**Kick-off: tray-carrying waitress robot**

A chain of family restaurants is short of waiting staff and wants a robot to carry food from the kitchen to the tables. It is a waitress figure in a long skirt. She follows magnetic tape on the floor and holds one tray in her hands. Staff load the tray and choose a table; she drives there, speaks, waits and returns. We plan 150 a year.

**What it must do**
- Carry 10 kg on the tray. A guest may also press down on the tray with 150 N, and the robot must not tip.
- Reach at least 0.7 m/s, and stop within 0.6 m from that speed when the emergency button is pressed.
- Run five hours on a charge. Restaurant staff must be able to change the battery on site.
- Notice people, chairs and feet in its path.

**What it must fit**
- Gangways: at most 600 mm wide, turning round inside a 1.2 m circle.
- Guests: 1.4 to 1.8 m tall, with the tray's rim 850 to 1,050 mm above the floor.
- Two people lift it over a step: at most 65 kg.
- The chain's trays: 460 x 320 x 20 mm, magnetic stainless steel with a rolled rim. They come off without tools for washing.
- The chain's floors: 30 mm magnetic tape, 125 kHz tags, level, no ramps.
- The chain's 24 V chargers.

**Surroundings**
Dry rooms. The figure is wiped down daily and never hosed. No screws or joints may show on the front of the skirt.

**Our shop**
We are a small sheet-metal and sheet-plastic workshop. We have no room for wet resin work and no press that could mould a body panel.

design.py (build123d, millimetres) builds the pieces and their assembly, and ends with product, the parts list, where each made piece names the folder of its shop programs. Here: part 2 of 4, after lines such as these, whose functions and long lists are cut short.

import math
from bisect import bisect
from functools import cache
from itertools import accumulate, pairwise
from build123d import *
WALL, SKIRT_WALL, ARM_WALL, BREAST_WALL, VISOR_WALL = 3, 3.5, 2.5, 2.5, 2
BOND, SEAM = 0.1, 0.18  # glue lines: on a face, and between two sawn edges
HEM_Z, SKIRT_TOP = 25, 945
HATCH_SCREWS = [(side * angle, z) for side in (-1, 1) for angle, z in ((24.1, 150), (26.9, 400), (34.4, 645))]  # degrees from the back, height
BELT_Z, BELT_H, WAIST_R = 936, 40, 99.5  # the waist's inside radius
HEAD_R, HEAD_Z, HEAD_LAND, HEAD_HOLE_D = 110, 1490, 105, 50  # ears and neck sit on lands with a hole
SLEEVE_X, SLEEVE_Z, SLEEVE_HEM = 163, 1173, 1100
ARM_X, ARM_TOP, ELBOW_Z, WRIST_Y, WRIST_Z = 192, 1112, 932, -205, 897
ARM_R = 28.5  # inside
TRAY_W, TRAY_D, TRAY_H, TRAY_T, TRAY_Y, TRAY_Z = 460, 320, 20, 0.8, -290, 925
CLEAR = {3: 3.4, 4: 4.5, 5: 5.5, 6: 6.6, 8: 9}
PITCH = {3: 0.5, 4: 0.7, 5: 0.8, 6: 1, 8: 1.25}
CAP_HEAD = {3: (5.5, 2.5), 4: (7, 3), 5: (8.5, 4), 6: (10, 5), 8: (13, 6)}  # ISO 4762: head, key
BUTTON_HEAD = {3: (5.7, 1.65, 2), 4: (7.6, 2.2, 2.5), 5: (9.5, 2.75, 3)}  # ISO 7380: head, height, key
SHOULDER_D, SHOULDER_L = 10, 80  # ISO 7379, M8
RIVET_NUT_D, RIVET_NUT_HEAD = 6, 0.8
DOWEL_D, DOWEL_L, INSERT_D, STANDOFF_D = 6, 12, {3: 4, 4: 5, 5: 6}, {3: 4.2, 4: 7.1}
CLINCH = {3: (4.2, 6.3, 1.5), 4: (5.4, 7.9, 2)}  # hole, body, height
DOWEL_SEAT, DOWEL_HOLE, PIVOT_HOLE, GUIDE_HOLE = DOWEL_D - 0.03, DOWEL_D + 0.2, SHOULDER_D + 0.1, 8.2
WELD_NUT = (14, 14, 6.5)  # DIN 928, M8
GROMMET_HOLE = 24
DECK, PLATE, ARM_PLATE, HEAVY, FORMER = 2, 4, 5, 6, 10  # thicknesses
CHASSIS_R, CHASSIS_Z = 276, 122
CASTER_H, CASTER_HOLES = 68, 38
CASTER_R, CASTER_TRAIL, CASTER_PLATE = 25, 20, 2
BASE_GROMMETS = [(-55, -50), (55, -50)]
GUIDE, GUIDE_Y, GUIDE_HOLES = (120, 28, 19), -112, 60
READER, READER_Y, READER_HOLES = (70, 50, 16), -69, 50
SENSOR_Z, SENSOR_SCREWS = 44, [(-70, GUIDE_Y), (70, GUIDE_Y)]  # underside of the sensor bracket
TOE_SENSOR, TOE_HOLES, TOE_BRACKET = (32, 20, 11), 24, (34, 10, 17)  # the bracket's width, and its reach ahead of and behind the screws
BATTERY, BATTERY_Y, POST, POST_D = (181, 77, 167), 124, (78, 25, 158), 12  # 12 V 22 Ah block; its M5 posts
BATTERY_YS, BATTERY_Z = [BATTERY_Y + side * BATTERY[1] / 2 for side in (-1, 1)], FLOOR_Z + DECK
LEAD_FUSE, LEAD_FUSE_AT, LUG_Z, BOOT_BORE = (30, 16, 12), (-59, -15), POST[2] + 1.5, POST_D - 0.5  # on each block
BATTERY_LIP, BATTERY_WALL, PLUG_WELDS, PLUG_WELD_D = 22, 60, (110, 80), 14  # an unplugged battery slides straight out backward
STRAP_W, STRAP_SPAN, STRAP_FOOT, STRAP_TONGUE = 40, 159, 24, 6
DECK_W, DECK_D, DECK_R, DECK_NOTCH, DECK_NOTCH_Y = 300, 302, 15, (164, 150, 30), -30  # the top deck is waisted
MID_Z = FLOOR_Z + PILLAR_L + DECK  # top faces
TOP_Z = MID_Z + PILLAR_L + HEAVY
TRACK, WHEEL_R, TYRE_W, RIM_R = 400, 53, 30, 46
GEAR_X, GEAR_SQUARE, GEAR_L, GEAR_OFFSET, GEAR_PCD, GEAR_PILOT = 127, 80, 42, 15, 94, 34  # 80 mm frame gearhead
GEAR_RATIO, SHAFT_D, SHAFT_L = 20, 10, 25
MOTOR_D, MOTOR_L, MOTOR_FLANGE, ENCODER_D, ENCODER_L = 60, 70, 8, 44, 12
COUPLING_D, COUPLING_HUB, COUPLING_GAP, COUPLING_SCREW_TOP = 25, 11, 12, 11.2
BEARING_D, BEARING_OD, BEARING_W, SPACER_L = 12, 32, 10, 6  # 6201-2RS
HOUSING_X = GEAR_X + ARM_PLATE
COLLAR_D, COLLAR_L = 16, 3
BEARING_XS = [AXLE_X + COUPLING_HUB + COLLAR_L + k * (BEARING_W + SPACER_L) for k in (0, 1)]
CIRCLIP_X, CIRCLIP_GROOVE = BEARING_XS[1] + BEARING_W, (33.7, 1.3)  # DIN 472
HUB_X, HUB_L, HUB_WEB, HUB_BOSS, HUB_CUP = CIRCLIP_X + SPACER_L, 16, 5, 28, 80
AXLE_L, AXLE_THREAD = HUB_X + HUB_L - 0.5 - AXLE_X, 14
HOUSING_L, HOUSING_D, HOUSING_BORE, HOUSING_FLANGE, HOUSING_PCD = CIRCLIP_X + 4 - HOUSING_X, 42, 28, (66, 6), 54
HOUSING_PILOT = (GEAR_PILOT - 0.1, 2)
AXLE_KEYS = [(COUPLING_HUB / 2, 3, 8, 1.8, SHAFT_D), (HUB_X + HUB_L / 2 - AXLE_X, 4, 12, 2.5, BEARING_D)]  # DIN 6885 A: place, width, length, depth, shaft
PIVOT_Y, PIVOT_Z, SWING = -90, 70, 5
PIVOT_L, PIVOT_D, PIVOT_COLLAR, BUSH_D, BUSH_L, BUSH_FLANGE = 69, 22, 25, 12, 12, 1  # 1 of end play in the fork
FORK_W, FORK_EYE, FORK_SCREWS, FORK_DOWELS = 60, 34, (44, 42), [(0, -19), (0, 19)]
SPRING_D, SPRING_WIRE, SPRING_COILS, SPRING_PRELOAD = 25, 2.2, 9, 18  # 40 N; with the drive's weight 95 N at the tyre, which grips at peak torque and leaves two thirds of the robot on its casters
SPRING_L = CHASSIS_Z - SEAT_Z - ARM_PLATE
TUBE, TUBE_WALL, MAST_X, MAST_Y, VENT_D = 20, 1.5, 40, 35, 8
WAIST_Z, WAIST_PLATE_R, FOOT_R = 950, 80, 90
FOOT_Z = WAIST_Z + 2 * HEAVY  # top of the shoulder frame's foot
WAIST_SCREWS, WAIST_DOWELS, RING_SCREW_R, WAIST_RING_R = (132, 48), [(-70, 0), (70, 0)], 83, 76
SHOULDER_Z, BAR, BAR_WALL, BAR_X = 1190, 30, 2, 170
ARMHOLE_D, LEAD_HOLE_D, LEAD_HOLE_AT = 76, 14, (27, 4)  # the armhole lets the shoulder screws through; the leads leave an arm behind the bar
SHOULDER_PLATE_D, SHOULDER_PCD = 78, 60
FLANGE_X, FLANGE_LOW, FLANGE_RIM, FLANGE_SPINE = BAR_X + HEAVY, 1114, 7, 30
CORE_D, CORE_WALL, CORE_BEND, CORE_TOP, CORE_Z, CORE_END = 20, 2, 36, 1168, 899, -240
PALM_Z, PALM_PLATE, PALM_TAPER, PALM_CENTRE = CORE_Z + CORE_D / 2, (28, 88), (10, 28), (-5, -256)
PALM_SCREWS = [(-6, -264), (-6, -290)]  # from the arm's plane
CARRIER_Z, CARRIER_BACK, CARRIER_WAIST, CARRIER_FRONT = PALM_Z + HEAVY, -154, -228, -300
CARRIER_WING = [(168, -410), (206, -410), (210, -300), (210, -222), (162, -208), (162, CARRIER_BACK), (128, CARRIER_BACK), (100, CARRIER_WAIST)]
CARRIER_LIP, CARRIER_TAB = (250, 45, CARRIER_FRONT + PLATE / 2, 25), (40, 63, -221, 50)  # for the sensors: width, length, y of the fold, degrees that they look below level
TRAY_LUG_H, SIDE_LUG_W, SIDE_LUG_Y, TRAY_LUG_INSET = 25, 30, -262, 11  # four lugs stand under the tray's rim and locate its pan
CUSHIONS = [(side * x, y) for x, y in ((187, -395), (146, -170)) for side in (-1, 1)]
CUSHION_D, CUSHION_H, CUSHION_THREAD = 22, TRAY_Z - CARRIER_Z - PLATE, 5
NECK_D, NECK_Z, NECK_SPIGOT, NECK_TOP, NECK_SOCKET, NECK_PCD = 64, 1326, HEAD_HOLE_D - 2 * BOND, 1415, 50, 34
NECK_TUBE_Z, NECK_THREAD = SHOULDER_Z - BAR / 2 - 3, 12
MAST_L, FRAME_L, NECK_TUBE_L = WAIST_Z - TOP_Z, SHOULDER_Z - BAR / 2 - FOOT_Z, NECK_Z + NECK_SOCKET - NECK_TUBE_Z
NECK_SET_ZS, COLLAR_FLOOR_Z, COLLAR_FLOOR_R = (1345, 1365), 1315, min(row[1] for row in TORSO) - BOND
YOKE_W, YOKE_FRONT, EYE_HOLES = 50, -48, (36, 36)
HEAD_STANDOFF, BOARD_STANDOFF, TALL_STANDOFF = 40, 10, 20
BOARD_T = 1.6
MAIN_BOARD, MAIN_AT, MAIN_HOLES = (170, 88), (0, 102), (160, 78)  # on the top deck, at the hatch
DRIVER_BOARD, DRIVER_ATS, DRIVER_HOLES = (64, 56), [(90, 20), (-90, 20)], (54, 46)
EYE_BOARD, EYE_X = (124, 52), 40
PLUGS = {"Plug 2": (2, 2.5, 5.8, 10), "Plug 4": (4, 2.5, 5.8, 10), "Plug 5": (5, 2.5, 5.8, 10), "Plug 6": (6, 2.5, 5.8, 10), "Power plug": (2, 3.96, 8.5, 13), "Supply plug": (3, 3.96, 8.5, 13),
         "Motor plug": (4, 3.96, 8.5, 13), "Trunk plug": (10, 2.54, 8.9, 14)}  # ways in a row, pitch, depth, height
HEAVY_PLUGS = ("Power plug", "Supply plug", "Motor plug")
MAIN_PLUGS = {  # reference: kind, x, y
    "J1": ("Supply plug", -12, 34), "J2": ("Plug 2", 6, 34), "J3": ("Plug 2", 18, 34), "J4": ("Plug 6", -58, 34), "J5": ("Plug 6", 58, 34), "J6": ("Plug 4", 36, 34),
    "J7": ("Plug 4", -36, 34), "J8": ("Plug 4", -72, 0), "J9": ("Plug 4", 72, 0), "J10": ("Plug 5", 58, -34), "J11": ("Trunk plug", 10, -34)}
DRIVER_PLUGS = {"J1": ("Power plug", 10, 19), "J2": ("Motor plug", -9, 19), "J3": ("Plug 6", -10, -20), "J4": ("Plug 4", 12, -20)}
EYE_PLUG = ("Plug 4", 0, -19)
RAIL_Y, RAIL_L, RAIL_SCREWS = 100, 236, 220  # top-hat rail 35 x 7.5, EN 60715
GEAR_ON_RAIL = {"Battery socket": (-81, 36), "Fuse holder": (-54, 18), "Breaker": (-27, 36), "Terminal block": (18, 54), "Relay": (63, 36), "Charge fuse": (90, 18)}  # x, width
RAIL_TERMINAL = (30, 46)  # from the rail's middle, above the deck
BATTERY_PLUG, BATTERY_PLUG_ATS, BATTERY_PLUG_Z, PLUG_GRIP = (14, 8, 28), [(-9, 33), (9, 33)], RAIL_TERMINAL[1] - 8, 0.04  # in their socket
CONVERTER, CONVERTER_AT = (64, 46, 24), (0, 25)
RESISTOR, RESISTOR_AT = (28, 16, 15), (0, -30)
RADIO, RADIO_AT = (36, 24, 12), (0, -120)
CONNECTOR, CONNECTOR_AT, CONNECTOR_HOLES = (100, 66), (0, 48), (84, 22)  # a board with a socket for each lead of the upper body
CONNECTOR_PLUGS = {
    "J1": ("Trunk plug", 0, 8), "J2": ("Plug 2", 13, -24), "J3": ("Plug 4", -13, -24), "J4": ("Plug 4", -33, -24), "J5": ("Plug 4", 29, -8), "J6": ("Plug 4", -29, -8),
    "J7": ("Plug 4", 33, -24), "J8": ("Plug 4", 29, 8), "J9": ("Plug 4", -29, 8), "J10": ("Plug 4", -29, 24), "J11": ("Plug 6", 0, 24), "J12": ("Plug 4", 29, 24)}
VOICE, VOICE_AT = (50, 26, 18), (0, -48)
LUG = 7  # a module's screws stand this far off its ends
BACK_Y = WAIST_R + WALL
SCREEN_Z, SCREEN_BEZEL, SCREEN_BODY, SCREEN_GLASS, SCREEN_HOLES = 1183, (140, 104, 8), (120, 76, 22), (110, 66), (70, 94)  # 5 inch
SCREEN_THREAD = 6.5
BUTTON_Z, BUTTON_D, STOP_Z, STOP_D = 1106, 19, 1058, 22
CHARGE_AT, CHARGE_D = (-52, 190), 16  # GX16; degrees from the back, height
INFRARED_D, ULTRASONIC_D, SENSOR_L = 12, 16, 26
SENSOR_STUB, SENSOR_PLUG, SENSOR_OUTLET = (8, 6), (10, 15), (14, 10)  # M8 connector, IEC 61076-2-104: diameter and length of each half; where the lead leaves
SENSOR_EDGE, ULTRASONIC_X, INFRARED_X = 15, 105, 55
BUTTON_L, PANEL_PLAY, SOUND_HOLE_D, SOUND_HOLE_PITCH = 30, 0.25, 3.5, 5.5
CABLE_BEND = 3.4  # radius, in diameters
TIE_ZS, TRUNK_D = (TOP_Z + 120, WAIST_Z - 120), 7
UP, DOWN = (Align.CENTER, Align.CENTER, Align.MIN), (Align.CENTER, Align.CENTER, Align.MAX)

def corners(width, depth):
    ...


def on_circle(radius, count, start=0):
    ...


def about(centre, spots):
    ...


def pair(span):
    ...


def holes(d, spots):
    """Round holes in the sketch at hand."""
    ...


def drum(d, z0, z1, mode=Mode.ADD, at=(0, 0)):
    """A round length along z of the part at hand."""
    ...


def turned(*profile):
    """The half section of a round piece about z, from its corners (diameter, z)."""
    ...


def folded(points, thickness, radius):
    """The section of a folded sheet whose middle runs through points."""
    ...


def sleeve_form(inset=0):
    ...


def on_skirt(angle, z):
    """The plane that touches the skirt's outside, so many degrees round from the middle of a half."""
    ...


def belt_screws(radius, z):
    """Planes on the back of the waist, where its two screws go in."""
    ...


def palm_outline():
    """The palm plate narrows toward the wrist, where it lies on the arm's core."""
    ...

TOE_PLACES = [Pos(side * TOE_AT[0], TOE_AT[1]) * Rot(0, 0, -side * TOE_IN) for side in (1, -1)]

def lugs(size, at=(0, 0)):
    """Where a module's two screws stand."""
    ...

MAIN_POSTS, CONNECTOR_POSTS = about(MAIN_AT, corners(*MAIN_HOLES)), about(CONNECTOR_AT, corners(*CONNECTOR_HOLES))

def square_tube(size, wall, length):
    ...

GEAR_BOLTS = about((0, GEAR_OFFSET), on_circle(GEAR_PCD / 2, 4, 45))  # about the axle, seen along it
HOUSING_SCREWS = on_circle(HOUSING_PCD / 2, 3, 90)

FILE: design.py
def make_pivot_fork():
    """Screwed from below to the chassis, whose underside is z = 0, so that a whole drive drops out."""
    drop, leg, knee = CHASSIS_Z - PIVOT_Z, (SHOULDER_L - PLATE) / 2, -3 * PLATE
    with BuildPart() as fork:
        with BuildSketch(Plane.XZ):
            add(folded([(-leg, -drop - FORK_EYE), (-leg, -PLATE / 2), (leg, -PLATE / 2), (leg, -drop - FORK_EYE)], PLATE, PLATE))
        extrude(amount=FORK_W / 2, both=True)
        with BuildSketch(Plane.YZ):
            half = [(FORK_EYE / 2, -drop), (FORK_W / 2, knee), (FORK_W / 2, 0)]
            Polygon(*half, *((-y, z) for y, z in reversed(half)), align=None)
            with Locations((0, -drop)):
                Circle(FORK_EYE / 2)
            holes(PIVOT_HOLE, [(0, -drop)])
        extrude(amount=SHOULDER_L, both=True, mode=Mode.INTERSECT)
        with Locations(*corners(*FORK_SCREWS)):
            Hole(CLEAR[4] / 2, PLATE)
        with Locations(*FORK_DOWELS):
            Hole(DOWEL_HOLE / 2, PLATE)
    return fork.part


def make_spring():
    with BuildPart() as spring:
        drum(SPRING_D, 0, SPRING_L)
        drum(SPRING_D - 2 * SPRING_WIRE, 0, SPRING_L, Mode.SUBTRACT)
    return spring.part


def housing_profiles():
    """Outside and bore of the bearing housing, from its flange's seat."""
    (flange, thick), (pilot, deep), seat = HOUSING_FLANGE, HOUSING_PILOT, BEARING_XS[0] - HOUSING_X
    outside = [(pilot - 1, -deep), (pilot, 0.5 - deep), (pilot, 0), (flange - 1, 0), (flange, 0.5), (flange, thick), (HOUSING_D, thick), (HOUSING_D, HOUSING_L - 1), (HOUSING_D - 2, HOUSING_L)]
    bore = [(BEARING_OD + 1, HOUSING_L), (BEARING_OD, HOUSING_L - 0.5), (BEARING_OD, seat), (HOUSING_BORE, seat), (HOUSING_BORE, -deep)]
    return outside, bore


def make_housing():
    outside, bore = housing_profiles()
    with BuildPart() as housing:
        revolve(turned(*outside, *bore), Axis.Z)
        drum(CIRCLIP_GROOVE[0], CIRCLIP_X - HOUSING_X, CIRCLIP_X - HOUSING_X + CIRCLIP_GROOVE[1], Mode.SUBTRACT)
        with Locations(*HOUSING_SCREWS):
            Hole(CLEAR[4] / 2)
    return housing.part


AXLE_SEAT = BEARING_D + 0.01  # ground, k5


def axle_profile(seat=AXLE_SEAT):
    shaft, collar = SHAFT_D - 0.02, COUPLING_HUB + COLLAR_L
    return [(shaft - 1, 0), (shaft, 0.5), (shaft, COUPLING_HUB), (COLLAR_D, COUPLING_HUB), (COLLAR_D, collar), (seat, collar), (seat, AXLE_L - 0.5), (BEARING_D - 1, AXLE_L)]


def make_axle():
    with BuildPart() as axle:
        revolve(turned((0, 0), *axle_profile(), (0, AXLE_L)), Axis.Z)
        drum(5, AXLE_L - AXLE_THREAD, AXLE_L, Mode.SUBTRACT)
        drum(4.2, AXLE_L - AXLE_THREAD - 3, AXLE_L, Mode.SUBTRACT)
        for z, width, length, depth, d in AXLE_KEYS:
            with BuildSketch(Plane.ZX.offset(d / 2 - depth)):
                with Locations((z, 0)):
                    SlotOverall(length, width)
            extrude(amount=2 * depth, mode=Mode.SUBTRACT)
    return axle.part


INNER_SPACER, OUTER_SPACER = (COLLAR_D, BEARING_D + 0.2), (BEARING_OD - 0.2, HOUSING_BORE)


def ring(outside, bore, length):
    with BuildPart() as part:
        drum(outside, 0, length)
        drum(bore, 0, length, Mode.SUBTRACT)
    return part.part


def make_inner_spacer():
    return ring(*INNER_SPACER, SPACER_L)


def make_outer_spacer():
    return ring(*OUTER_SPACER, SPACER_L)


HUB_BORE, HUB_KEYWAY = BEARING_D + 0.03, (4, 7.8)  # DIN 6885


def hub_profiles():
    """Outside and cup of the wheel's hub, from the face that bears on the spacer."""
    lip = TRACK / 2 - TYRE_W / 2 - HUB_X
    outside = [(2 * RIM_R, lip), (2 * RIM_R, lip + TYRE_W), (HUB_BOSS, HUB_WEB), (HUB_BOSS, HUB_L - 1), (HUB_BOSS - 2, HUB_L)]
    return outside, [(HUB_BORE + 1, 0), (HUB_CUP, 0), (HUB_CUP, lip + 1), (HUB_CUP + 2, lip)]


def make_wheel_hub():
    outside, cup = hub_profiles()
    with BuildPart() as hub:
        revolve(turned(*outside, (HUB_BORE, HUB_L), (HUB_BORE, 0.5), *cup), Axis.Z)
        Box(*HUB_KEYWAY[::-1], HUB_L, align=(Align.MIN, Align.CENTER, Align.MIN), mode=Mode.SUBTRACT)
    return hub.part


def make_tyre():
    with BuildPart() as tyre:
        with BuildSketch(Plane.XZ) as section:
            with BuildLine():
                tread = ThreePointArc((WHEEL_R - 1.2, -TYRE_W / 2), (WHEEL_R, 0), (WHEEL_R - 1.2, TYRE_W / 2))
                Polyline(tread @ 1, (RIM_R, TYRE_W / 2), (RIM_R, -TYRE_W / 2), tread @ 0)
            make_face()
            fillet(section.vertices().group_by(Axis.X)[-1], 3)
        revolve(axis=Axis.Z)
    return tyre.part


# ---- Shoulder frame, arms, carrier and neck
SHOULDER_BOLTS, SHOULDER_DOWEL = on_circle(SHOULDER_PCD / 2, 3, 90), (-SHOULDER_PCD / 2, 0)
RING_SCREWS, NECK_SCREWS = on_circle(RING_SCREW_R, 4, 45), on_circle(NECK_PCD / 2, 2, 90)
SOCKET_D = CORE_D + 0.25  # takes the neck tube


def make_frame_foot():
    with BuildPart() as foot:
        with BuildSketch():
            Circle(FOOT_R)
            holes(GROMMET_HOLE, [(0, 0)])
            holes(CLEAR[5], corners(*WAIST_SCREWS))
            holes(DOWEL_HOLE, WAIST_DOWELS)
            holes(4, RING_SCREWS)
            holes(3, lugs(VOICE, VOICE_AT))
            holes(STANDOFF_D[3], CONNECTOR_POSTS)
            holes(VENT_D, pair(2 * MAST_X))  # vents the uprights
        extrude(amount=HEAVY)
    return foot.part


def make_frame_upright():
    return square_tube(TUBE, TUBE_WALL, FRAME_L)


def make_shoulder_bar():
    """Along z, with its top on +y."""
    with BuildPart() as bar:
        add(square_tube(BAR, BAR_WALL, 2 * BAR_X))
        with Locations(Pos(0, 0, BAR_X) * Rot(90, 0, 0)):
            Cylinder(SOCKET_D / 2, BAR, mode=Mode.SUBTRACT)
    return bar.part


def make_shoulder_plate():
    with BuildPart() as plate:
        with BuildSketch():
            Circle(SHOULDER_PLATE_D / 2)
            holes(VENT_D, [(0, 0)])  # vents the bar
            with Locations(Pos(LEAD_HOLE_AT) * Pos(LEAD_HOLE_D, 0)):
                SlotCenterToCenter(2 * LEAD_HOLE_D, LEAD_HOLE_D, mode=Mode.SUBTRACT)  # the arm's leads are laid in from behind
            holes(CLEAR[6], SHOULDER_BOLTS)
            holes(DOWEL_SEAT, [SHOULDER_DOWEL])
        extrude(amount=HEAVY)
    return plate.part


def make_neck_tube():
    return ring(CORE_D, CORE_D - 2 * CORE_WALL, NECK_TUBE_L)


def make_waist_former():
    with BuildPart() as former:
        with BuildSketch():
            Circle(WAIST_R - BOND)
            Circle(WAIST_RING_R, mode=Mode.SUBTRACT)
            holes(CLEAR[4], RING_SCREWS)
            split(bisect_by=Plane.ZX.offset(1))
        extrude(amount=FORMER)
        with Locations(*belt_screws(WAIST_R, FORMER / 2)):
            Cylinder(INSERT_D[4] / 2, WAIST_R / 2, align=DOWN, mode=Mode.SUBTRACT)
    return former.part


def make_collar_floor():
    with BuildPart() as floor:
        with BuildSketch():
            Circle(COLLAR_FLOOR_R)
            holes(CORE_D + 2 * BOND, [(0, 0)])
        extrude(amount=FORMER)
        with Locations(Pos(0, COLLAR_FLOOR_R, FORMER / 2) * Rot(-90, 0, 0)):
            Cylinder(INSERT_D[4] / 2, FORMER, align=DOWN, mode=Mode.SUBTRACT)
    return floor.part


def make_arm_flange():
    """Built about the shoulder's centre, x outward; the core is welded along its spine, and the sleeve is bonded round its edge."""
    low, middle = FLANGE_LOW - SHOULDER_Z, (0, SLEEVE_Z - SHOULDER_Z)
    _, depth, height = (sleeve_form(ARM_WALL) & Face(Plane.YZ.offset(FLANGE_X + HEAVY - SLEEVE_X))).bounding_box().max
    with BuildPart() as flange:
        with BuildSketch(Plane.YZ):
            with Locations(middle):
                Ellipse(height - BOND, depth - BOND, rotation=90)
            split(bisect_by=Plane.ZX.offset(low))
            with BuildSketch(mode=Mode.SUBTRACT) as windows:
                with Locations(middle):
                    Ellipse(height - FLANGE_RIM, depth - FLANGE_RIM, rotation=90)
                split(bisect_by=Plane.ZX.offset(low + FLANGE_RIM))
                Rectangle(FLANGE_SPINE, 4 * height, mode=Mode.SUBTRACT)
                Circle(SHOULDER_PLATE_D / 2, mode=Mode.SUBTRACT)
                fillet(windows.vertices(), HEAVY / 2)
            holes(LEAD_HOLE_D, [LEAD_HOLE_AT])
            holes(6, SHOULDER_BOLTS)
            holes(DOWEL_HOLE, [SHOULDER_DOWEL])
        extrude(amount=HEAVY)
    return flange.part


def make_arm_core():
    """From its upper end, down and then forward."""
    with BuildPart() as core:
        with BuildLine() as path:
            FilletPolyline((0, 0, 0), (0, 0, CORE_Z - CORE_TOP), (0, CORE_END, CORE_Z - CORE_TOP), radius=CORE_BEND)
        with BuildSketch():
            Circle(CORE_D / 2)
            Circle(CORE_D / 2 - CORE_WALL, mode=Mode.SUBTRACT)
        sweep(path=path.wire())
    return core.part


def make_palm_plate():
    with BuildPart() as plate:
        with BuildSketch():
            add(palm_outline())
            holes(5, about((-PALM_CENTRE[0], -PALM_CENTRE[1]), PALM_SCREWS))
        extrude(amount=HEAVY)
    return plate.part


def make_arm_disc():
    """Slips over the core from behind and centres the arm's shells."""
    with BuildPart() as disc:
        with BuildSketch() as outline:
            Circle(ARM_R - 1.5 * BOND)
            with Locations((0, -ARM_R)):
                SlotCenterToCenter(2 * ARM_R, CORE_D + 2 * BOND, rotation=90, mode=Mode.SUBTRACT)
            fillet(outline.vertices().group_by(Axis.Y)[0], 2)
        extrude(amount=FORMER)
    return disc.part


def sensor_seat(flange, x):
    """A sensor's place on the carrier's lip or tab; its z is the way that it looks."""
    _, length, y, dip = flange
    return Pos(x, y, PLATE / 2) * Rot(90 + dip, 0, 0) * Pos(0, SENSOR_EDGE - length, PLATE / 2)


# The outer ultrasonic beams pass under the tray's edge and cover its corners; the middle one looks down in front of the skirt, to 0.06 m from the hem
ULTRASONIC_SEATS = [sensor_seat(CARRIER_LIP, ULTRASONIC_X), sensor_seat(CARRIER_LIP, -ULTRASONIC_X), sensor_seat(CARRIER_TAB, 0)]
INFRARED_SEATS = [sensor_seat(CARRIER_LIP, INFRARED_X), sensor_seat(CARRIER_LIP, -INFRARED_X)]


def make_carrier():
    lip, bend = CARRIER_LIP[0], CARRIER_FRONT + 3 * PLATE
    half = [(lip / 2, bend + 1), (lip / 2, bend + 8), (lip / 2 + 6, bend + 8), (lip / 2 + 6, CARRIER_FRONT), *CARRIER_WING]
    outer, inner = (x for x, y in CARRIER_WING if y == CARRIER_BACK)
    beside, behind = TRAY_W / 2 - TRAY_LUG_INSET, TRAY_Y + TRAY_D / 2 - TRAY_LUG_INSET
    with BuildPart() as carrier:
        with BuildSketch() as top:
            Polygon(*half, *((-x, y) for x, y in reversed(half)), align=None)
            fillet(top.vertices().filter_by(lambda v: (abs(v.X) > lip / 2 + 10 or v.Y > bend + 10) and v.Y < CARRIER_BACK - 1), 10)
            fillet(top.vertices().filter_by(lambda v: abs(v.Y - bend - 8) < 0.01), 2)
            holes(CLEAR[4], CUSHIONS)
            holes(CLEAR[5], [(side * (ARM_X + x), y) for side in (-1, 1) for x, y in PALM_SCREWS])
        extrude(amount=PLATE)
        for root, (width, length, y, dip) in ((bend + 1, CARRIER_LIP), (CARRIER_WAIST, CARRIER_TAB)):
            down = Vector(0, -1).rotate(Axis.Z, dip)
            with BuildSketch(Plane.YZ):
                add(folded([(root, PLATE / 2), (y, PLATE / 2), Vector(y, PLATE / 2) + down * length], PLATE, PLATE))
            extrude(amount=width / 2, both=True)
            tips = carrier.edges(Select.LAST).group_by(Axis((0, 0, 0), (0, down.X, down.Y)))[-1]
            fillet(tips.filter_by(Axis.X, reverse=True), 6)
        for side in (-1, 1):
            with BuildSketch(Plane.XZ.offset(-SIDE_LUG_Y)):
                add(folded([(side * ARM_X, PLATE / 2), (side * beside, PLATE / 2), (side * beside, TRAY_LUG_H)], PLATE, PLATE))
            extrude(amount=SIDE_LUG_W / 2, both=True)
            with BuildSketch(Plane.YZ.offset(side * (outer + inner) / 2)):
                add(folded([(CARRIER_BACK, PLATE / 2), (behind, PLATE / 2), (behind, TRAY_LUG_H)], PLATE, PLATE))
            extrude(amount=(outer - inner) / 2, both=True)
        for seats, d in ((ULTRASONIC_SEATS, ULTRASONIC_D), (INFRARED_SEATS, INFRARED_D)):
            with Locations(*seats):
                Cylinder((d + PANEL_PLAY) / 2, 3 * PLATE, mode=Mode.SUBTRACT)
    return carrier.part


def neck_profiles():
    """Outside and bore of the neck, from its lower end."""
    land, top = HEAD_Z - HEAD_LAND - BOND - NECK_Z, NECK_TOP - NECK_Z
    outside = [(NECK_D - 2, 0), (NECK_D, 1), (NECK_D, land), (NECK_SPIGOT, land), (NECK_SPIGOT, top - 1), (NECK_SPIGOT - 2, top)]
    return outside, [(LEAD_HOLE_D, top), (LEAD_HOLE_D, NECK_SOCKET), (SOCKET_D, NECK_SOCKET), (SOCKET_D, 1), (SOCKET_D + 2, 0)]


def make_neck():
    outside, bore = neck_profiles()
    top = NECK_TOP - NECK_Z
    with BuildPart() as neck:
        revolve(turned(*outside, *bore), Axis.Z)
        for spot in NECK_SCREWS:
            drum(4, top - NECK_THREAD, top, Mode.SUBTRACT, at=spot)
            drum(3.3, top - NECK_THREAD - 3, top, Mode.SUBTRACT, at=spot)
        with Locations(*(Pos(0, 0, z - NECK_Z) * Rot(90, 0, 0) for z in NECK_SET_ZS)):
            Cylinder(6 / 2, NECK_D, align=UP, mode=Mode.SUBTRACT)
    return neck.part


YOKE_BACK = HEAD_R - WALL - 0.1 - HEAD_STANDOFF  # inner face of the rear leg


def make_head_yoke():
    eye = HEAD_Z - NECK_TOP
    front, back = YOKE_FRONT + PLATE / 2, YOKE_BACK + PLATE / 2
    with BuildPart() as yoke:
        with BuildSketch(Plane.YZ):
            add(folded([(front, eye + EYE_HOLES[1] / 2 + 8), (front, PLATE / 2), (back, PLATE / 2), (back, eye + 12)], PLATE, PLATE))
        extrude(amount=YOKE_W / 2, both=True)
        with BuildSketch():
            Circle(LEAD_HOLE_D / 2 + 2)
            with Locations(*NECK_SCREWS):
                Circle(CLEAR[4] / 2)
        extrude(amount=PLATE, mode=Mode.SUBTRACT)
        with BuildSketch(Plane.XZ.offset(-YOKE_FRONT)):
            with Locations(*about((0, eye), corners(*EYE_HOLES))):
                Circle(STANDOFF_D[3] / 2)
            with Locations((0, eye + EYE_PLUG[2])):
                RectangleRounded(20, 14, 3)  # lets the eye board's plug through
        extrude(amount=-PLATE, mode=Mode.SUBTRACT)
        with Locations(Pos(0, YOKE_BACK, eye) * Rot(-90, 0, 0)):
            Cylinder(STANDOFF_D[4] / 2, PLATE, align=UP, mode=Mode.SUBTRACT)
    return yoke.part


# ---- Circuit boards
def bare_board(size, screws, plugs=()):
    with BuildPart() as board:
        with BuildSketch():
            RectangleRounded(*size, 3)
            holes(3.2, corners(*screws))
            for kind, x, y in plugs:
                if kind in HEAVY_PLUGS:
                    ways, pitch = PLUGS[kind][:2]
                    holes(1.7, [(x + (k - (ways - 1) / 2) * pitch, y) for k in range(ways)])
        extrude(amount=BOARD_T)
    return board.part


def make_main_board():
    return bare_board(MAIN_BOARD, MAIN_HOLES, MAIN_PLUGS.values())


def make_driver_board():
    return bare_board(DRIVER_BOARD, DRIVER_HOLES, DRIVER_PLUGS.values())


def make_waist_connector():
    return bare_board(CONNECTOR, CONNECTOR_HOLES)


def make_eye_board():
    return bare_board(EYE_BOARD, EYE_HOLES)


def hexagon(across, z0, z1, mode=Mode.ADD):
    """A hexagonal length along z of the part at hand."""
    with Locations((0, 0, z0)):
        add(Solid.extrude(Face(Wire.make_polygon(on_circle(across / math.sqrt(3), 6))), (0, 0, z1 - z0)), mode=mode)


def block(size, radius, z, mode=Mode.ADD, at=(0, 0)):
    """A box with round upright edges in the part at hand, standing on z."""
    box = Solid.make_box(*size, Plane((at[0] - size[0] / 2, at[1] - size[1] / 2, z)))
    add(box.fillet(radius, box.edges().filter_by(Axis.Z)), mode=mode)


def cap_screw(d, length):
    head, key = CAP_HEAD[d]
    with BuildPart() as screw:
        revolve(turned((0, -length), (0.8 * d, -length), (d, 0.12 * d - length), (d, 0), (head, 0), (head, 0.9 * d), (0.9 * head, d), (0, d)), Axis.Z)
        hexagon(key, 0.45 * d, d, Mode.SUBTRACT)
    return screw.part


def button_screw(d, length):
    head, height, key = BUTTON_HEAD[d]
    with BuildPart() as screw:
        with BuildSketch(Plane.XZ):
            with BuildLine():
                dome = RadiusArc((head / 2, 0.15 * height), (0.65 * key, height), -0.55 * head)
                Polyline(dome @ 1, (0, height), (0, -length), (0.4 * d, -length), (d / 2, 0.12 * d - length), (d / 2, 0), (head / 2, 0), dome @ 0)
            make_face()
        revolve(axis=Axis.Z)
        hexagon(key, 0.4 * height, height, Mode.SUBTRACT)
    return screw.part


def set_screw(d, length):
    with BuildPart() as screw:
        revolve(turned((0, -length), (0.8 * d, -length), (d, 0.1 * d - length), (d, 0), (0, 0)), Axis.Z)
        hexagon(d / 2, -0.39 * length, 0, Mode.SUBTRACT)
    return screw.part


def threaded_rod(d, length):
    with BuildPart() as rod:
        revolve(turned((0, -length), (0.85 * d, -length), (d, 0.075 * d - length), (d, 0), (0, 0)), Axis.Z)
    return rod.part


def make_shoulder_screw():
    with BuildPart() as screw:
        revolve(turned((0, -SHOULDER_L - 13), (7, -SHOULDER_L - 13), (8, -SHOULDER_L - 12.5), (8, -SHOULDER_L), (SHOULDER_D - 0.03, -SHOULDER_L), (SHOULDER_D - 0.03, 0), (16, 0), (16, 7), (0, 7)), Axis.Z)
        hexagon(5, 3, 7, Mode.SUBTRACT)
    return screw.part


def nut(d, across, height, collar=0):
    with BuildPart() as part:
        hexagon(across, 0, height)
        if collar:
            drum(across - 1, height, height + collar)
        drum(d, 0, height + collar, Mode.SUBTRACT)
    return part.part


def make_lock_nut():
    return nut(8, 13, 6.8, 2.4)


def pin(d, length):
    with BuildPart() as part:
        revolve(turned((0, 0), (0.8 * d, 0), (d, 0.1 * d), (d, length - 0.1 * d), (0.8 * d, length), (0, length)), Axis.Z)
    return part.part


def stepped(bore, *steps):
    """A round part from its steps (diameter, from z, to z), with a bore through all of them."""
    with BuildPart() as part:
        for d, z0, z1 in steps:
            drum(d, z0, z1)
        if bore:
            drum(bore, -200, 200, Mode.SUBTRACT)
    return part.part


def grommet(thickness):
    return stepped(GROMMET_HOLE - 4, (GROMMET_HOLE + 4, -2, 0), (GROMMET_HOLE, 0, thickness), (GROMMET_HOLE + 4, thickness, thickness + 2))


def make_lead_bush():
    """Grips in the arm flange; its slimmer nose lines the notch in the shoulder plate."""
    return stepped(LEAD_HOLE_D - 3, (LEAD_HOLE_D - 1, -2 * HEAVY, -HEAVY), (LEAD_HOLE_D, -HEAVY, 0), (LEAD_HOLE_D + 4, 0, 1.5))


def make_core_bush():
    """Lines the sawn end of an arm's core."""
    return stepped(13, (CORE_D - 2 * CORE_WALL, -8, 0), (CORE_D - 1, 0, 1))


def make_cushion():
    """A pot magnet in a rubber jacket."""
    with BuildPart() as cushion:
        drum(CUSHION_D, 0, CUSHION_H)
        fillet(cushion.edges().sort_by(Axis.Z)[-1], 1)
        drum(4, 0, CUSHION_THREAD, Mode.SUBTRACT)
    return cushion.part


def make_weld_nut():
    with BuildPart() as part:
        block(WELD_NUT, 2, 0)
        drum(8, 0, WELD_NUT[2], Mode.SUBTRACT)
    return part.part


def clinch_nut(d):
    hole, body, height = CLINCH[d]
    return stepped(d, (hole, -0.9, 0), (body, 0, height))


def insert(d, length):
    return stepped(d, (INSERT_D[d], -length, 0))


def make_cable_tie():
    """Round a mast upright and the leads that lie on its inner face."""
    with BuildPart() as tie:
        block((TUBE + TRUNK_D + 2.2, TUBE + 2, 4.8), 1.5 * TUBE_WALL + 1, 0, at=(-TRUNK_D / 2 - 0.1, 0))
        block((TUBE + TRUNK_D + 0.2, TUBE, 4.8), 1.5 * TUBE_WALL, 0, Mode.SUBTRACT, at=(-TRUNK_D / 2 - 0.1, 0))
        block((8, 5, 4.8), 1, 0, at=(0, TUBE / 2 + 3))
    return tie.part


def make_rivet_nut():
    return stepped(4, (RIVET_NUT_D, -10, 0), (9, 0, RIVET_NUT_HEAD))


def make_bush():
    return stepped(SHOULDER_D + 0.03, (BUSH_D + 0.04, BUSH_FLANGE - BUSH_L, 0), (18, 0, BUSH_FLANGE))


def key(width, length):
    with BuildPart() as part:
        with BuildSketch(Plane.ZX):
            SlotOverall(length, width)
        extrude(amount=width)
    return part.part


def make_circlip():
    with BuildPart() as clip:
        add(ring(CIRCLIP_GROOVE[0], HOUSING_BORE + 0.5, 1.2))
        with Locations(*((x, 12.6, 0) for x in (-6, 6))):
            Cylinder(2.4, 1.2, align=UP)
            Cylinder(1, 1.2, align=UP, mode=Mode.SUBTRACT)
        Box(6, BEARING_OD, 3, align=(Align.CENTER, Align.MIN, Align.CENTER), mode=Mode.SUBTRACT)
    return clip.part


def make_gearhead():
    """Its face is z = 0 and its shaft the z axis."""
    centre = (0, GEAR_OFFSET)
    with BuildPart() as case:
        block((GEAR_SQUARE, GEAR_SQUARE, GEAR_L), 7, -GEAR_L, at=centre)
        drum(GEAR_PILOT, 0, 2.5)
        drum(66, -GEAR_L, -8, Mode.SUBTRACT, at=centre)
        drum(SHAFT_D + 0.06, -GEAR_L, 3, Mode.SUBTRACT)
        for spot in GEAR_BOLTS:
            drum(CLEAR[5], -GEAR_L, 0, Mode.SUBTRACT, at=spot)
    return case.part


def make_gearhead_shaft():
    _, width, length, depth, _ = AXLE_KEYS[0]
    with BuildPart() as shaft:
        drum(SHAFT_D, -20, SHAFT_L)
        drum(21.6, -20, -8.1)
        with Locations((0, SHAFT_D / 2 - depth, SHAFT_L - COUPLING_HUB / 2)):
            add(key(width, length))
    return shaft.part


def make_motor():
    """Its flange's face is z = 0."""
    with BuildPart() as motor:
        block((GEAR_SQUARE, GEAR_SQUARE, MOTOR_FLANGE), 7, -MOTOR_FLANGE)
        drum(MOTOR_D, -MOTOR_L, 0)
        with Locations(Pos(0, 0, 15 - MOTOR_L) * Rot(0, -90, 0)):
            Cylinder(5, MOTOR_D / 2 + 3, align=UP)  # outlet of the leads
        drum(42, 8 - MOTOR_L, -12, Mode.SUBTRACT)
        drum(6.06, -MOTOR_L, 0, Mode.SUBTRACT)
        for spot in on_circle(GEAR_PCD / 2, 4, 45):
            drum(CLEAR[5], -MOTOR_FLANGE, 0, Mode.SUBTRACT, at=spot)
    return motor.part


def make_rotor():
    """Pinion, armature, commutator and the encoder's magnet."""
    return stepped(0, (6, -MOTOR_L - 7, 0.1), (8, 0.1, GEAR_L - 9), (40, 22 - MOTOR_L, -12.1), (18, 8.1 - MOTOR_L, 22 - MOTOR_L), (22, -MOTOR_L - 7, -MOTOR_L - 3))


def make_encoder():
    with BuildPart() as cap:
        drum(ENCODER_D, -ENCODER_L, 0)
        drum(ENCODER_D - 10, 3 - ENCODER_L, 0, Mode.SUBTRACT)
        with Locations(Pos(1 - ENCODER_D / 2, 0, -ENCODER_L / 2) * Rot(0, -90, 0)):
            Cylinder(4, 4, align=UP)
    return cap.part


def sector(start, angle, z0, z1):
    """A piece of the coupling's ring of jaws."""
    return Solid.revolve(turned((SHAFT_D + 1, z0), (COUPLING_D, z0), (COUPLING_D, z1), (SHAFT_D + 1, z1)), angle, Axis.Z).rotate(Axis.Z, start)

def coupling_hub(turn):
    """Its back is z = 0, its keyway and set screw on +y."""
    with BuildPart() as hub:
        drum(COUPLING_D, 0, COUPLING_HUB)
        for start in (turn - 29.5, turn + 150.5):
            add(sector(start, 59, COUPLING_HUB, COUPLING_HUB + COUPLING_GAP - 1))
        drum(SHAFT_D, 0, COUPLING_HUB, Mode.SUBTRACT)
        Box(3, 6.4, COUPLING_HUB, align=(Align.CENTER, Align.MIN, Align.MIN), mode=Mode.SUBTRACT)
        with Locations(Pos(0, 0, COUPLING_HUB / 2) * Rot(-90, 0, 0)):
            Cylinder(4 / 2, COUPLING_D, align=UP, mode=Mode.SUBTRACT)
    return hub.part


def make_spider():
    with BuildPart() as spider:
        drum(SHAFT_D + 1, 0, COUPLING_GAP)
        for start in range(0, 360, 90):
            add(sector(start - 15.5, 31, 0, COUPLING_GAP))
    return spider.part


def make_caster_plate():
    """Its top is z = 0."""
    with BuildPart() as plate:
        block((CASTER_HOLES + 12, CASTER_HOLES + 12, CASTER_PLATE), 5, -CASTER_PLATE)
        drum(28, -5, 0)
        drum(10, -9, 0)
        drum(16, -11, -8.2)
        for spot in corners(CASTER_HOLES, CASTER_HOLES):
            drum(CLEAR[5], -CASTER_PLATE, 0, Mode.SUBTRACT, at=spot)
    return plate.part


def make_caster_fork():
    y, z = CASTER_TRAIL, CASTER_R - CASTER_H
    with BuildPart() as fork:
        drum(34, -8.1, -5.1)
        drum(10.06, -9, -5, Mode.SUBTRACT)
        for x in (-12, 10):
            with BuildSketch(Plane.YZ.offset(x)):
                Polygon((-12, -6), (y - 6, z - 3), (y + 6, z + 3), (12, -6), align=None)
                with Locations((y, z)):
                    Circle(7)
            extrude(amount=2)
        with Locations(Pos(0, y, z) * Rot(0, 90, 0)):
            Cylinder(3, 26)
    return fork.part


def make_caster_wheel():
    with BuildPart() as wheel:
        Cylinder(CASTER_R, 18)
        fillet(wheel.edges().filter_by(GeomType.CIRCLE), 4)
        drum(14, -9.8, 9.8)
        Hole(3.03)
    return wheel.part


def make_battery():
    with BuildPart() as battery:
        block(BATTERY, 4, 0)
        fillet(battery.edges().group_by(Axis.Z)[0], 2)
        for x in (-POST[0], POST[0]):
            with Locations((x + math.copysign(2, x), POST[1] + 2, POST[2] - 4)):
                Box(28, 28, 20, align=UP, mode=Mode.SUBTRACT)
            drum(POST_D, POST[2] - 4, POST[2] + 3, at=(x, POST[1]))  # post and cable lug
            drum(8.5, POST[2] + 3, POST[2] + 8, at=(x, POST[1]))
    return battery.part


def make_post_boot():
    """Covers post, lug and bolt; the lead leaves along x, at z = 0."""
    with BuildPart() as boot:
        drum(POST_D + 5, -5.5, 8.5)
        fillet(boot.edges().sort_by(Axis.Z)[-1], 2)
        with Locations(Rot(0, 90, 0)):
            Cylinder(4, POST_D, align=UP)
            Cylinder(2, POST_D, align=UP, mode=Mode.SUBTRACT)
        drum(BOOT_BORE, -5.5, 6.5, Mode.SUBTRACT)
    return boot.part


def make_lead_fuse():
    with BuildPart() as holder:
        block(LEAD_FUSE, 3, 0)
    return holder.part


@cache
def make_battery_plug(under=0):
    """Two bevelled corners key it; its socket is so much under its size."""
    width, depth, height = BATTERY_PLUG
    with BuildPart() as part:
        Box(width - under, depth - under, height, align=UP)
        chamfer(part.edges().filter_by(Axis.Z).group_by(Axis.X)[-1], 2)
    return part.part


def make_battery_socket():
    with BuildPart() as socket:
        add(rail_unit("Battery socket"))
        with Locations(*((x, y, BATTERY_PLUG_Z) for x, y in BATTERY_PLUG_ATS)):
            add(make_battery_plug(PLUG_GRIP), mode=Mode.SUBTRACT)
    return socket.part


def make_rail():
    with BuildPart() as rail:
        with BuildSketch(Plane.YZ):
            add(folded([(-17.5, 7), (-13, 7), (-13, 0.5), (13, 0.5), (13, 7), (17.5, 7)], 1, 0.8))
        extrude(amount=RAIL_L / 2, both=True)
        with Locations(*pair(RAIL_SCREWS)):
            Hole(CLEAR[4] / 2)
    return rail.part


def rail_unit(name, top=None):
    """Switchgear in a DIN 43880 case, clipped on the rail; z = 0 is the deck."""
    width, shoulder = GEAR_ON_RAIL[name][1] - 0.2, RAIL_TERMINAL[1]
    half = [(17.6, 7.5), (17.6, 6.4), (17, 6.4), (17.6, 3), (41, 3), (41, shoulder), (22.5, shoulder), (22.5, shoulder + 18)]
    with BuildPart() as unit:
        with BuildSketch(Plane.YZ):
            Polygon(*half, *((-y, z) for y, z in reversed(half)), align=None)
        extrude(amount=width / 2, both=True)
        if top:
            block((width - 6, *top), 2, shoulder + 18)  # toggle, fuse carrier or relay
    return unit.part


def module(size, aerial=0):
    """A cased module with a lug at each end."""
    with BuildPart() as case:
        block(size, 3, 0)
        block((size[0] + 2 * LUG + 8, 12, 2), 3, 0)
        for spot in lugs(size):
            drum(CLEAR[3], 0, 2, Mode.SUBTRACT, at=spot)
        if aerial:
            drum(8, size[2], size[2] + aerial, at=(size[0] / 2 - 7, 0))
    return case.part


def floor_sensor(size, span):
    """Hangs under z = 0 by two tapped holes."""
    with BuildPart() as case:
        block(size, 3, -size[2])
        for spot in pair(span):
            drum(3, -7, 0, Mode.SUBTRACT, at=spot)
    return case.part


def make_toe_sensor():
    """Hangs under z = 0 and looks along -y through two lenses."""
    width, depth, height = TOE_SENSOR
    with BuildPart() as case:
        block(TOE_SENSOR, 1.5, -height)
        for spot in pair(TOE_HOLES):
            drum(CLEAR[3], -height, 0, Mode.SUBTRACT, at=spot)
        with Locations(*(Pos(x, -depth / 2, -height / 2) * Rot(90, 0, 0) for x, _ in pair(width / 4))):
            Cylinder(3, 1, mode=Mode.SUBTRACT)
    return case.part


def plug(kind):
    """A keyed plug in its socket, standing on a board."""
    ways, pitch, depth, height = PLUGS[kind]
    length = (ways - 1) * pitch + (10 if ways > 8 else 4.9)
    with BuildPart() as part:
        Box(length, depth, 0.7 * height, align=UP)
        Box(length - 1.6, depth - 1.6, height, align=UP)
        with Locations((0, depth / 2 - 0.8, 0)):
            Box(2.5, 1.6, 0.9 * height, align=UP)
    return part.part


def panel_part(d, length, flange, height, recess=0):
    """A threaded barrel whose flange lies on the panel, z = 0."""
    with BuildPart() as part:
        drum(d, -length, 0)
        drum(flange, 0, height)
        chamfer(part.edges().sort_by(Axis.Z)[-1], 0.6)
        if recess:
            drum(d - 4, height - recess, height, Mode.SUBTRACT)
    return part.part


def barrel_sensor(d, flange, height, recess=0):
    """A sensor with an M8 connector on its tail."""
    with BuildPart() as sensor:
        add(panel_part(d, SENSOR_L, flange, height, recess))
        drum(SENSOR_STUB[0], -SENSOR_L - SENSOR_STUB[1], -SENSOR_L)
    return sensor.part


def make_sensor_plug():
    """Angled; its mouth is z = 0, and its lead leaves along x."""
    with BuildPart() as part:
        drum(SENSOR_PLUG[0], -SENSOR_PLUG[1], 0)
        with Locations(Pos(0, 0, -SENSOR_OUTLET[1]) * Rot(0, 90, 0)):
            Cylinder(3, SENSOR_OUTLET[0], align=UP)
        drum(SENSOR_STUB[0], -SENSOR_STUB[1], 0, Mode.SUBTRACT)
    return part.part


def make_stop_button():
    with BuildPart() as button:
        drum(STOP_D, -WALL - 14, 0)
        drum(29, 0, 7)
        drum(16, 7, 14)
        drum(40, 14, 25)
        fillet(button.edges().sort_by(Axis.Z)[-1], 7)
    return button.part


def make_stop_contacts():
    with BuildPart() as contacts:
        block((30, 38, 40), 2, -40)
        drum(STOP_D, -14, 0, Mode.SUBTRACT)
    return contacts.part


def make_screen():
    with BuildPart() as screen:
        block(SCREEN_BEZEL, 6, 0)
        fillet(screen.edges().group_by(Axis.Z)[-1], 2)
        block(SCREEN_BODY, 7, -SCREEN_BODY[2])
        block((*SCREEN_GLASS, 2), 1, SCREEN_BEZEL[2] - 2, Mode.SUBTRACT)
        for spot in corners(*SCREEN_HOLES):
            drum(3, 0, SCREEN_THREAD, Mode.SUBTRACT, at=spot)
    return screen.part


def make_screen_glass():
    with BuildPart() as glass:
        block((*SCREEN_GLASS, 1.2), 1, 0)
    return glass.part


def make_speaker():
    with BuildPart() as speaker:
        revolve(turned((0, -10), (22, -10), (22, -3), (44, 0), (57, 0), (57, 3), (50, 3), (14, -1), (0, 0)), Axis.Z)
    return speaker.part


# ---- Places. The robot faces -y; of each pair, the first copy is on its left, +x
SIDES = (1, -1)
FRONT, FLIP, FORWARD, REARWARD = Rot(0, 0, 180), Rot(180, 0, 0), Rot(90, 0, 0), Rot(-90, 0, 0)
BOARD_Z, MAIN_Z, CONNECTOR_Z = MID_Z - DECK + BOARD_STANDOFF, TOP_Z - HEAVY + TALL_STANDOFF, FOOT_Z - HEAVY + TALL_STANDOFF
LEVEL_BOARDS = [((*MAIN_AT, MAIN_Z), MAIN_PLUGS), *(((*at, BOARD_Z), DRIVER_PLUGS) for at in DRIVER_ATS), ((*CONNECTOR_AT, CONNECTOR_Z), CONNECTOR_PLUGS)]
ULTRASONICS, INFRAREDS = ([Pos(0, 0, CARRIER_Z) * seat for seat in seats] for seats in (ULTRASONIC_SEATS, INFRARED_SEATS))
BATTERY_SOCKET_AT = Pos(GEAR_ON_RAIL["Battery socket"][0], RAIL_Y, MID_Z)
EYE_BOARD_AT = Pos(0, YOKE_FRONT + PLATE - BOARD_STANDOFF, HEAD_Z) * FORWARD
SCREEN_AT = Plane((0, BACK_Y + 0.06, SCREEN_Z), x_dir=(-1, 0, 0), z_dir=(0, 1, 0)).location
MOTOR_X, GUIDE_HEAD_Z = GEAR_X - GEAR_L, CHASSIS_Z - SHOULDER_L


def outward(side, x, y=0, z=WHEEL_R):
    """A place whose z points out to that side and whose y points up; on the axle, unless told otherwise."""
    return Plane((side * x, y, z), x_dir=(0, side, 0), z_dir=(side, 0, 0)).location


def motor_at(side):
    """Both motors have their leads toward the front."""
    return outward(side, MOTOR_X, 0, WHEEL_R + GEAR_OFFSET) * Rot(0, 0, 90 - 90 * side)


def flat(spots, z, turn=Rot()):
    return [Pos(x, y, z) * turn for x, y in spots]


def seated_key(z, width, length, depth, d):
    return Pos(0, d / 2 - depth, z)


def handed(side):
    return Rot(0, 0, 90 - 90 * side)


def shoulder(side, x):
    """The place of a heavy plate whose inner face stands so far out; on both sides it lies the same way round."""
    return Pos(side * (x + HEAVY / 2) - HEAVY / 2, 0, SHOULDER_Z)


def sensor_plugs():
    """Each lead points to the nearer hand, the middle one to the left."""
    return [place * Pos(0, 0, -SENSOR_L) * handed(-1 if place.position.X < -1 else 1) for place in ULTRASONICS + INFRAREDS]


def charge_socket():
    return on_skirt(*CHARGE_AT).location


def hatch_screws():
    return [on_skirt(*spot).location for spot in HATCH_SCREWS]


def plug_places(kind):
    """Where the plugs of one kind stand: on the main board, on each driver, on the waist connector, then behind the eye board."""
    places = [Pos(at) * Pos(x, y, BOARD_T) for at, plugs in LEVEL_BOARDS for name, x, y in plugs.values() if name == kind]
    return places + [EYE_BOARD_AT * Pos(*EYE_PLUG[1:]) * FLIP] * (kind == EYE_PLUG[0])


# ---- Cable runs
def lead(d, *path, finish="black rubber", starts_on="frame"):
    """A cable in straight runs and round bends; its first point lies on the body starts_on."""
    points = [Vector(point) for point in path]
    ways = [(b - a).normalized() for a, b in pairwise(points)]
    through = [(points[0], ways[0])]
    for corner, (u, v) in zip(points[1:], pairwise(ways)):
        reach = CABLE_BEND * d * math.tan(math.radians(u.get_angle(v) / 2))
        through += [(corner - u * reach, u), (corner + v * reach, v)]
    through.append((points[-1], ways[-1]))
    return {"d": d, "finish": finish, "through": [[starts_on if k < 1 else "frame", [round(v, 2) for v in at], [round(v, 4) for v in way]] for k, (at, way) in enumerate(through)]}


def down_to(point, rise):
    """The last two corners of a run that comes down on a terminal from so far above the middle deck."""
    return (*point[:2], MID_Z + rise), point


def arch(d, start, end, rise, **more):
    return lead(d, *down_to(start, rise)[::-1], *down_to(end, rise), **more)


def socket(at, plugs, reference, z=BOARD_Z):
    kind, x, y = plugs[reference]
    return at[0] + x, at[1] + y, z + BOARD_T + PLUGS[kind][3]


def waist_socket(reference):
    return socket(CONNECTOR_AT, CONNECTOR_PLUGS, reference, CONNECTOR_Z)


def to_main(start, low, past, high, reference):
    """From start, across so far above the middle deck, up past the top deck, and across so far above that to a socket of the main board."""
    end = socket(MAIN_AT, MAIN_PLUGS, reference, MAIN_Z)
    return start, (*start[:2], MID_Z + low), (*past, MID_Z + low), (*past, TOP_Z + high), (*end[:2], TOP_Z + high), end


def terminal(name, x, rear):
    return GEAR_ON_RAIL[name][0] + x, RAIL_Y + RAIL_TERMINAL[0] * (1 if rear else -1), MID_Z + RAIL_TERMINAL[1]


def battery_cables():
    """Each block keeps its own two leads: bolted on at the bench, booted, fused and ending in one plug."""
    cables, lug, fuse = [], BATTERY_Z + LUG_Z, BATTERY_Z + BATTERY[2] + LEAD_FUSE[2] / 2
    post, flank = POST[0] + POST_D / 2, BATTERY[0] / 2 + 12
    for k, (middle, spot) in enumerate(zip(BATTERY_YS, BATTERY_PLUG_ATS)):
        x, y, z = (BATTERY_SOCKET_AT * Pos(*spot, BATTERY_PLUG_Z + BATTERY_PLUG[2])).position
        posts, holder, lane, behind = middle + POST[1], middle + LEAD_FUSE_AT[1], -STRAP_W / 2 - 6 - 5 * k, DECK_D / 2 + 10 + 16 * k
        cables += [
            lead(3.5, (-post, posts, lug), (-flank, posts, lug), (-flank, holder, fuse), (LEAD_FUSE_AT[0] - LEAD_FUSE[0] / 2, holder, fuse), finish="red plastic"),
            lead(3.5, (LEAD_FUSE_AT[0] + LEAD_FUSE[0] / 2, holder, fuse), (lane, holder, fuse), (lane, behind + 5, fuse), (x - 3, behind + 5, MID_Z + 10), (x - 3, behind + 5, z + 20),
                 (x - 3, y, z + 20), (x - 3, y, z), finish="red plastic"),
            lead(3.5, (post, posts, lug), (flank, posts, lug), (flank, behind + 14, fuse + 8), (BATTERY_WALL, behind, MID_Z + 10), (x + 3, behind, MID_Z + 10), (x + 3, behind, z + 20),
                 (x + 3, y, z + 20), (x + 3, y, z))]
    return cables


def supply_cables():
    red = "red plastic"
    converter = [(CONVERTER_AT[0] + 20 * side, CONVERTER_AT[1], MID_Z + CONVERTER[2]) for side in SIDES]
    power, pilot = ([tuple((charge_socket() * Pos(across, 0, -SENSOR_L - run)).position) for run in (0, 55)] for across in (3, -4))
    return [
        arch(3.5, terminal("Battery socket", -9, False), terminal("Fuse holder", 0, True), 98, finish=red),
        arch(3.5, terminal("Battery socket", 9, False), terminal("Breaker", -9, False), 112),
        arch(3.5, terminal("Fuse holder", 0, False), terminal("Breaker", 9, False), 90, finish=red),
        arch(3.5, terminal("Breaker", 9, True), terminal("Terminal block", -9, True), 70, finish=red),
        arch(3.5, terminal("Breaker", -9, True), terminal("Terminal block", 9, True), 82),
        arch(5, terminal("Terminal block", 0, False), terminal("Relay", -9, False), 72),
        arch(4, terminal("Terminal block", -18, False), converter[0], 72),
        lead(4, *to_main(converter[1], 120, (-80, 30), 60, "J1")),
        lead(3, *to_main(terminal("Relay", 9, False), 128, (82, 28), 66, "J2")),
        *(arch(5, terminal("Relay", 9 * side, True), socket(at, DRIVER_PLUGS, "J1"), 114 - 14 * side) for side, at in zip(SIDES, DRIVER_ATS)),
        arch(4, terminal("Relay", 0, False), (*RESISTOR_AT, MID_Z + RESISTOR[2]), 112),
        lead(5, *power, (*power[1][:2], MID_Z + 88), *down_to(terminal("Charge fuse", 0, False), 88)),
        arch(5, terminal("Charge fuse", 0, True), terminal("Terminal block", 20, True), 140),
        lead(2.5, pilot[0], *to_main(pilot[1], 145, (110, 32), 54, "J3"))]


def base_cables():
    cables, axis, toe_z = [], WHEEL_R + GEAR_OFFSET, HEM_Z - TOE_SENSOR[2] / 2
    for side, body, at, signal, infrared, place in zip(SIDES, ("left arm", "right arm"), DRIVER_ATS, ("J5", "J4"), ("J9", "J8"), TOE_PLACES):
        x, y = side * BASE_GROMMETS[1][0], BASE_GROMMETS[1][1]
        motor, encoder = side * (MOTOR_X - MOTOR_L + 15), side * (MOTOR_X - MOTOR_L - ENCODER_L / 2)
        tail, turn = ((place * Pos(-side * (TOE_SENSOR[0] / 2 + run), 6, toe_z)).position for run in (0, 16))
        cables += [
            lead(5, (motor, -MOTOR_D / 2 - 3, axis), (motor, y - 42, axis), (x + 4 * side, y - 42, axis + 26), (x + 4 * side, y - 3, axis + 26), (x + 4 * side, y - 3, MID_Z + 72),
                 *down_to(socket(at, DRIVER_PLUGS, "J2"), 72), starts_on=body),
            lead(3.5, (encoder, -ENCODER_D / 2 - 3, axis), (encoder, y - 28, axis), (encoder, y - 28, axis + 36), (x - 4 * side, y - 3, axis + 36), (x - 4 * side, y - 3, MID_Z + 55),
                 *down_to(socket(at, DRIVER_PLUGS, "J4"), 55), starts_on=body),
            lead(4, *to_main(socket(at, DRIVER_PLUGS, "J3"), 150, (side * 90, -30), 48, signal), finish="grey plastic"),
            lead(3, tail, turn, (turn.X, turn.Y, axis + 38), (x + 24 * side, turn.Y, axis + 38), *to_main((x + 6 * side, y + 4, axis + 38), 100, (side * 100, -45), 42, infrared))]
    (x, y), guide, reader = BASE_GROMMETS[1], SENSOR_Z - GUIDE[2] / 2, SENSOR_Z - READER[2] / 2
    radio = socket(MAIN_AT, MAIN_PLUGS, "J10", MAIN_Z)
    return cables + [
        lead(3.5, (x, GUIDE_Y + GUIDE[1] / 2, guide), *to_main((x, y + 5, guide), 135, (80, -20), 74, "J6")),
        lead(3.5, (-READER[0] / 2, y - 2, reader), (-x, y - 2, reader), *to_main((-x, y + 5, axis), 135, (-80, -20), 74, "J7")),
        lead(3, (-8, RADIO_AT[1], TOP_Z + RADIO[2]), (-8, RADIO_AT[1], TOP_Z + 42), (radio[0], y - 10, TOP_Z + 42), (*radio[:2], TOP_Z + 42), radio)]


def up_the_mast(x, y, d, beside):
    """To the foot's grommet, tied to a rear upright on the way."""
    tied = (MAST_X - TUBE / 2 - d / 2 - 0.1, MAST_Y + beside)
    return (*tied, TOP_Z + 95), (*tied, WAIST_Z - 85), (x, y, WAIST_Z - 25)


def rising(reference, z):
    """The first two points of a run that goes up from the waist connector to the height z."""
    start = waist_socket(reference)
    return start, (*start[:2], z)


def arm_cable(reference, place, out, up, behind):
    """From the waist connector, behind the shoulder bar and down an arm's core to a sensor's plug. out and up part it from its neighbours; behind is how far it stays off the plugs that it passes."""
    end = (place * Pos(SENSOR_OUTLET[0], 0, -SENSOR_OUTLET[1])).position
    side, y, z = math.copysign(1, end.X), LEAD_HOLE_AT[0] + out, SHOULDER_Z + LEAD_HOLE_AT[1] + up
    arm, loop, level, across = side * (ARM_X + out), side * (ARM_X + 12 + out - up), CORE_Z + up, CORE_END - 12 - out
    elbow = [(arm, u - CORE_BEND, CORE_Z + CORE_BEND - v) for u, v in on_circle(CORE_BEND - up, 16)[:5]]
    past = [(side * (ARM_X - 55), across, level), (side * (ARM_X - 70), end.Y + behind, level), (end.X + 20 * side, end.Y + behind, level)] * (behind > 0)
    return lead(3, *rising(reference, SHOULDER_Z - 70), (side * (BAR_X - 60), y, z), (loop, y, z), (loop, y, z + 28), (arm, -up, z + 28), *elbow, (arm, across, level), *past, end + (8 * side, 0, 0), end)


def body_cables():
    top, voice, low = CONNECTOR_Z + 16, FOOT_Z + VOICE[2], NECK_TUBE_Z - 35
    eye = (EYE_BOARD_AT * Pos(*EYE_PLUG[1:], -PLUGS[EYE_PLUG[0]][3])).position
    trunk, stop = socket(MAIN_AT, MAIN_PLUGS, "J11", MAIN_Z), waist_socket("J11")
    cables = [
        lead(TRUNK_D, trunk, (*trunk[:2], TOP_Z + 50), *up_the_mast(0, 2, TRUNK_D, 2), (0, 2, top + 30), *rising("J1", top + 30)[::-1], finish="grey plastic"),
        lead(3, *down_to((*CONVERTER_AT, MID_Z + CONVERTER[2]), 130)[::-1], (6, -2, MID_Z + 130), (6, -2, TOP_Z + 25), *up_the_mast(6, -2, 3, -4), (6, -2, top + 14), *rising("J2", top + 14)[::-1]),
        lead(3, *rising("J3", top + 14), (-8, VOICE_AT[1], top + 14), (-8, VOICE_AT[1], voice)),
        lead(4, *rising("J10", top + 30), (-24, CONNECTOR_AT[1] + 14, top + 60), (-24, CONNECTOR_AT[1] + 14, SCREEN_Z - 25), (-24, BACK_Y - SCREEN_BODY[2], SCREEN_Z - 25)),
        lead(3, *rising("J12", top + 30), (24, CONNECTOR_AT[1], BUTTON_Z), (0, CONNECTOR_AT[1], BUTTON_Z), (0, BACK_Y - BUTTON_L, BUTTON_Z)),
        *(lead(3, (u / 2, *stop[1:]), (u / 2, stop[1], top + 12), (u, WAIST_R - 20, top + 32), (u, WAIST_R - 20, STOP_Z - 19), finish="red plastic") for u in (-10, 10)),
        lead(3, *rising("J4", low), (0, 3, low), (0, 3, eye.Z), eye)]
    for side in SIDES:
        ear = side * (HEAD_LAND + BOND - 2)
        cables.append(lead(3, (side * 18, VOICE_AT[1], voice), (side * 18, VOICE_AT[1], low), (side * 2.5, -2, low), (side * 2.5, -2, HEAD_Z - 45), (side * 12, -15, HEAD_Z), (ear, -15, HEAD_Z)))
    lanes = [(2, 1, 0), (2, 1, 0), (-2, 1, 1), (0, -2, 13), (0, -2, 13)]
    return cables + [arm_cable(f"J{k}", place, *lane) for k, (place, lane) in enumerate(zip(sensor_plugs(), lanes), 5)]


# ---- Words for the parts list and the order of assembly
def copies(name, count=1, lot=0):
    """The names of count copies of a piece; lot picks the second or a later set of that many."""
    return [f"{name}-{lot * count + k + 1}" for k in range(count)]


def each(lot, *names):
    """One lot's copies of several pieces; a piece with more than one to the lot comes as (name, count)."""
    return [copy for name in names for copy in copies(*((name, 1) if isinstance(name, str) else name), lot)]


def made(material, finish, *names, **more):
    return {name: {"folder": name.lower().replace(" ", "_"), "material": material, "finish": finish, **more} for name in names}


def standard(size, *names):
    return {name: {"bought": size} for name in names}


def bought(what, material, finish, grams, *threads, **more):
    return {"bought": what, "material": material, "finish": finish, "grams": grams, **({"threads": list(threads)} if threads else {}), **more}


def thread(male, d, z0, z1, at=(0, 0), pitch=None):
    return {"male": male, "d": d, "pitch": pitch or PITCH[d], "from": [*at, z0], "to": [*at, z1]}


def joined(how, firsts, seconds):
    """Joins of each first copy with each second one."""
    return [[a, b, how] for a in firsts for b in seconds]


def put(names, way, travel):
    return {"put": [names] if isinstance(names, str) else names, "from": [round(v, 4) for v in way], "travel": travel}


def group(name, first, *steps):
    return {"group": name, "steps": [{"put": [first] if isinstance(first, str) else first}, *steps]}


ABOVE, BELOW, AHEAD, BEHIND = (0, 0, 1), (0, 0, -1), (0, -1, 0), (0, 1, 0)
GEARMOTOR = ["Gearhead", "Gearhead shaft", "Motor", "Rotor", "Encoder"]
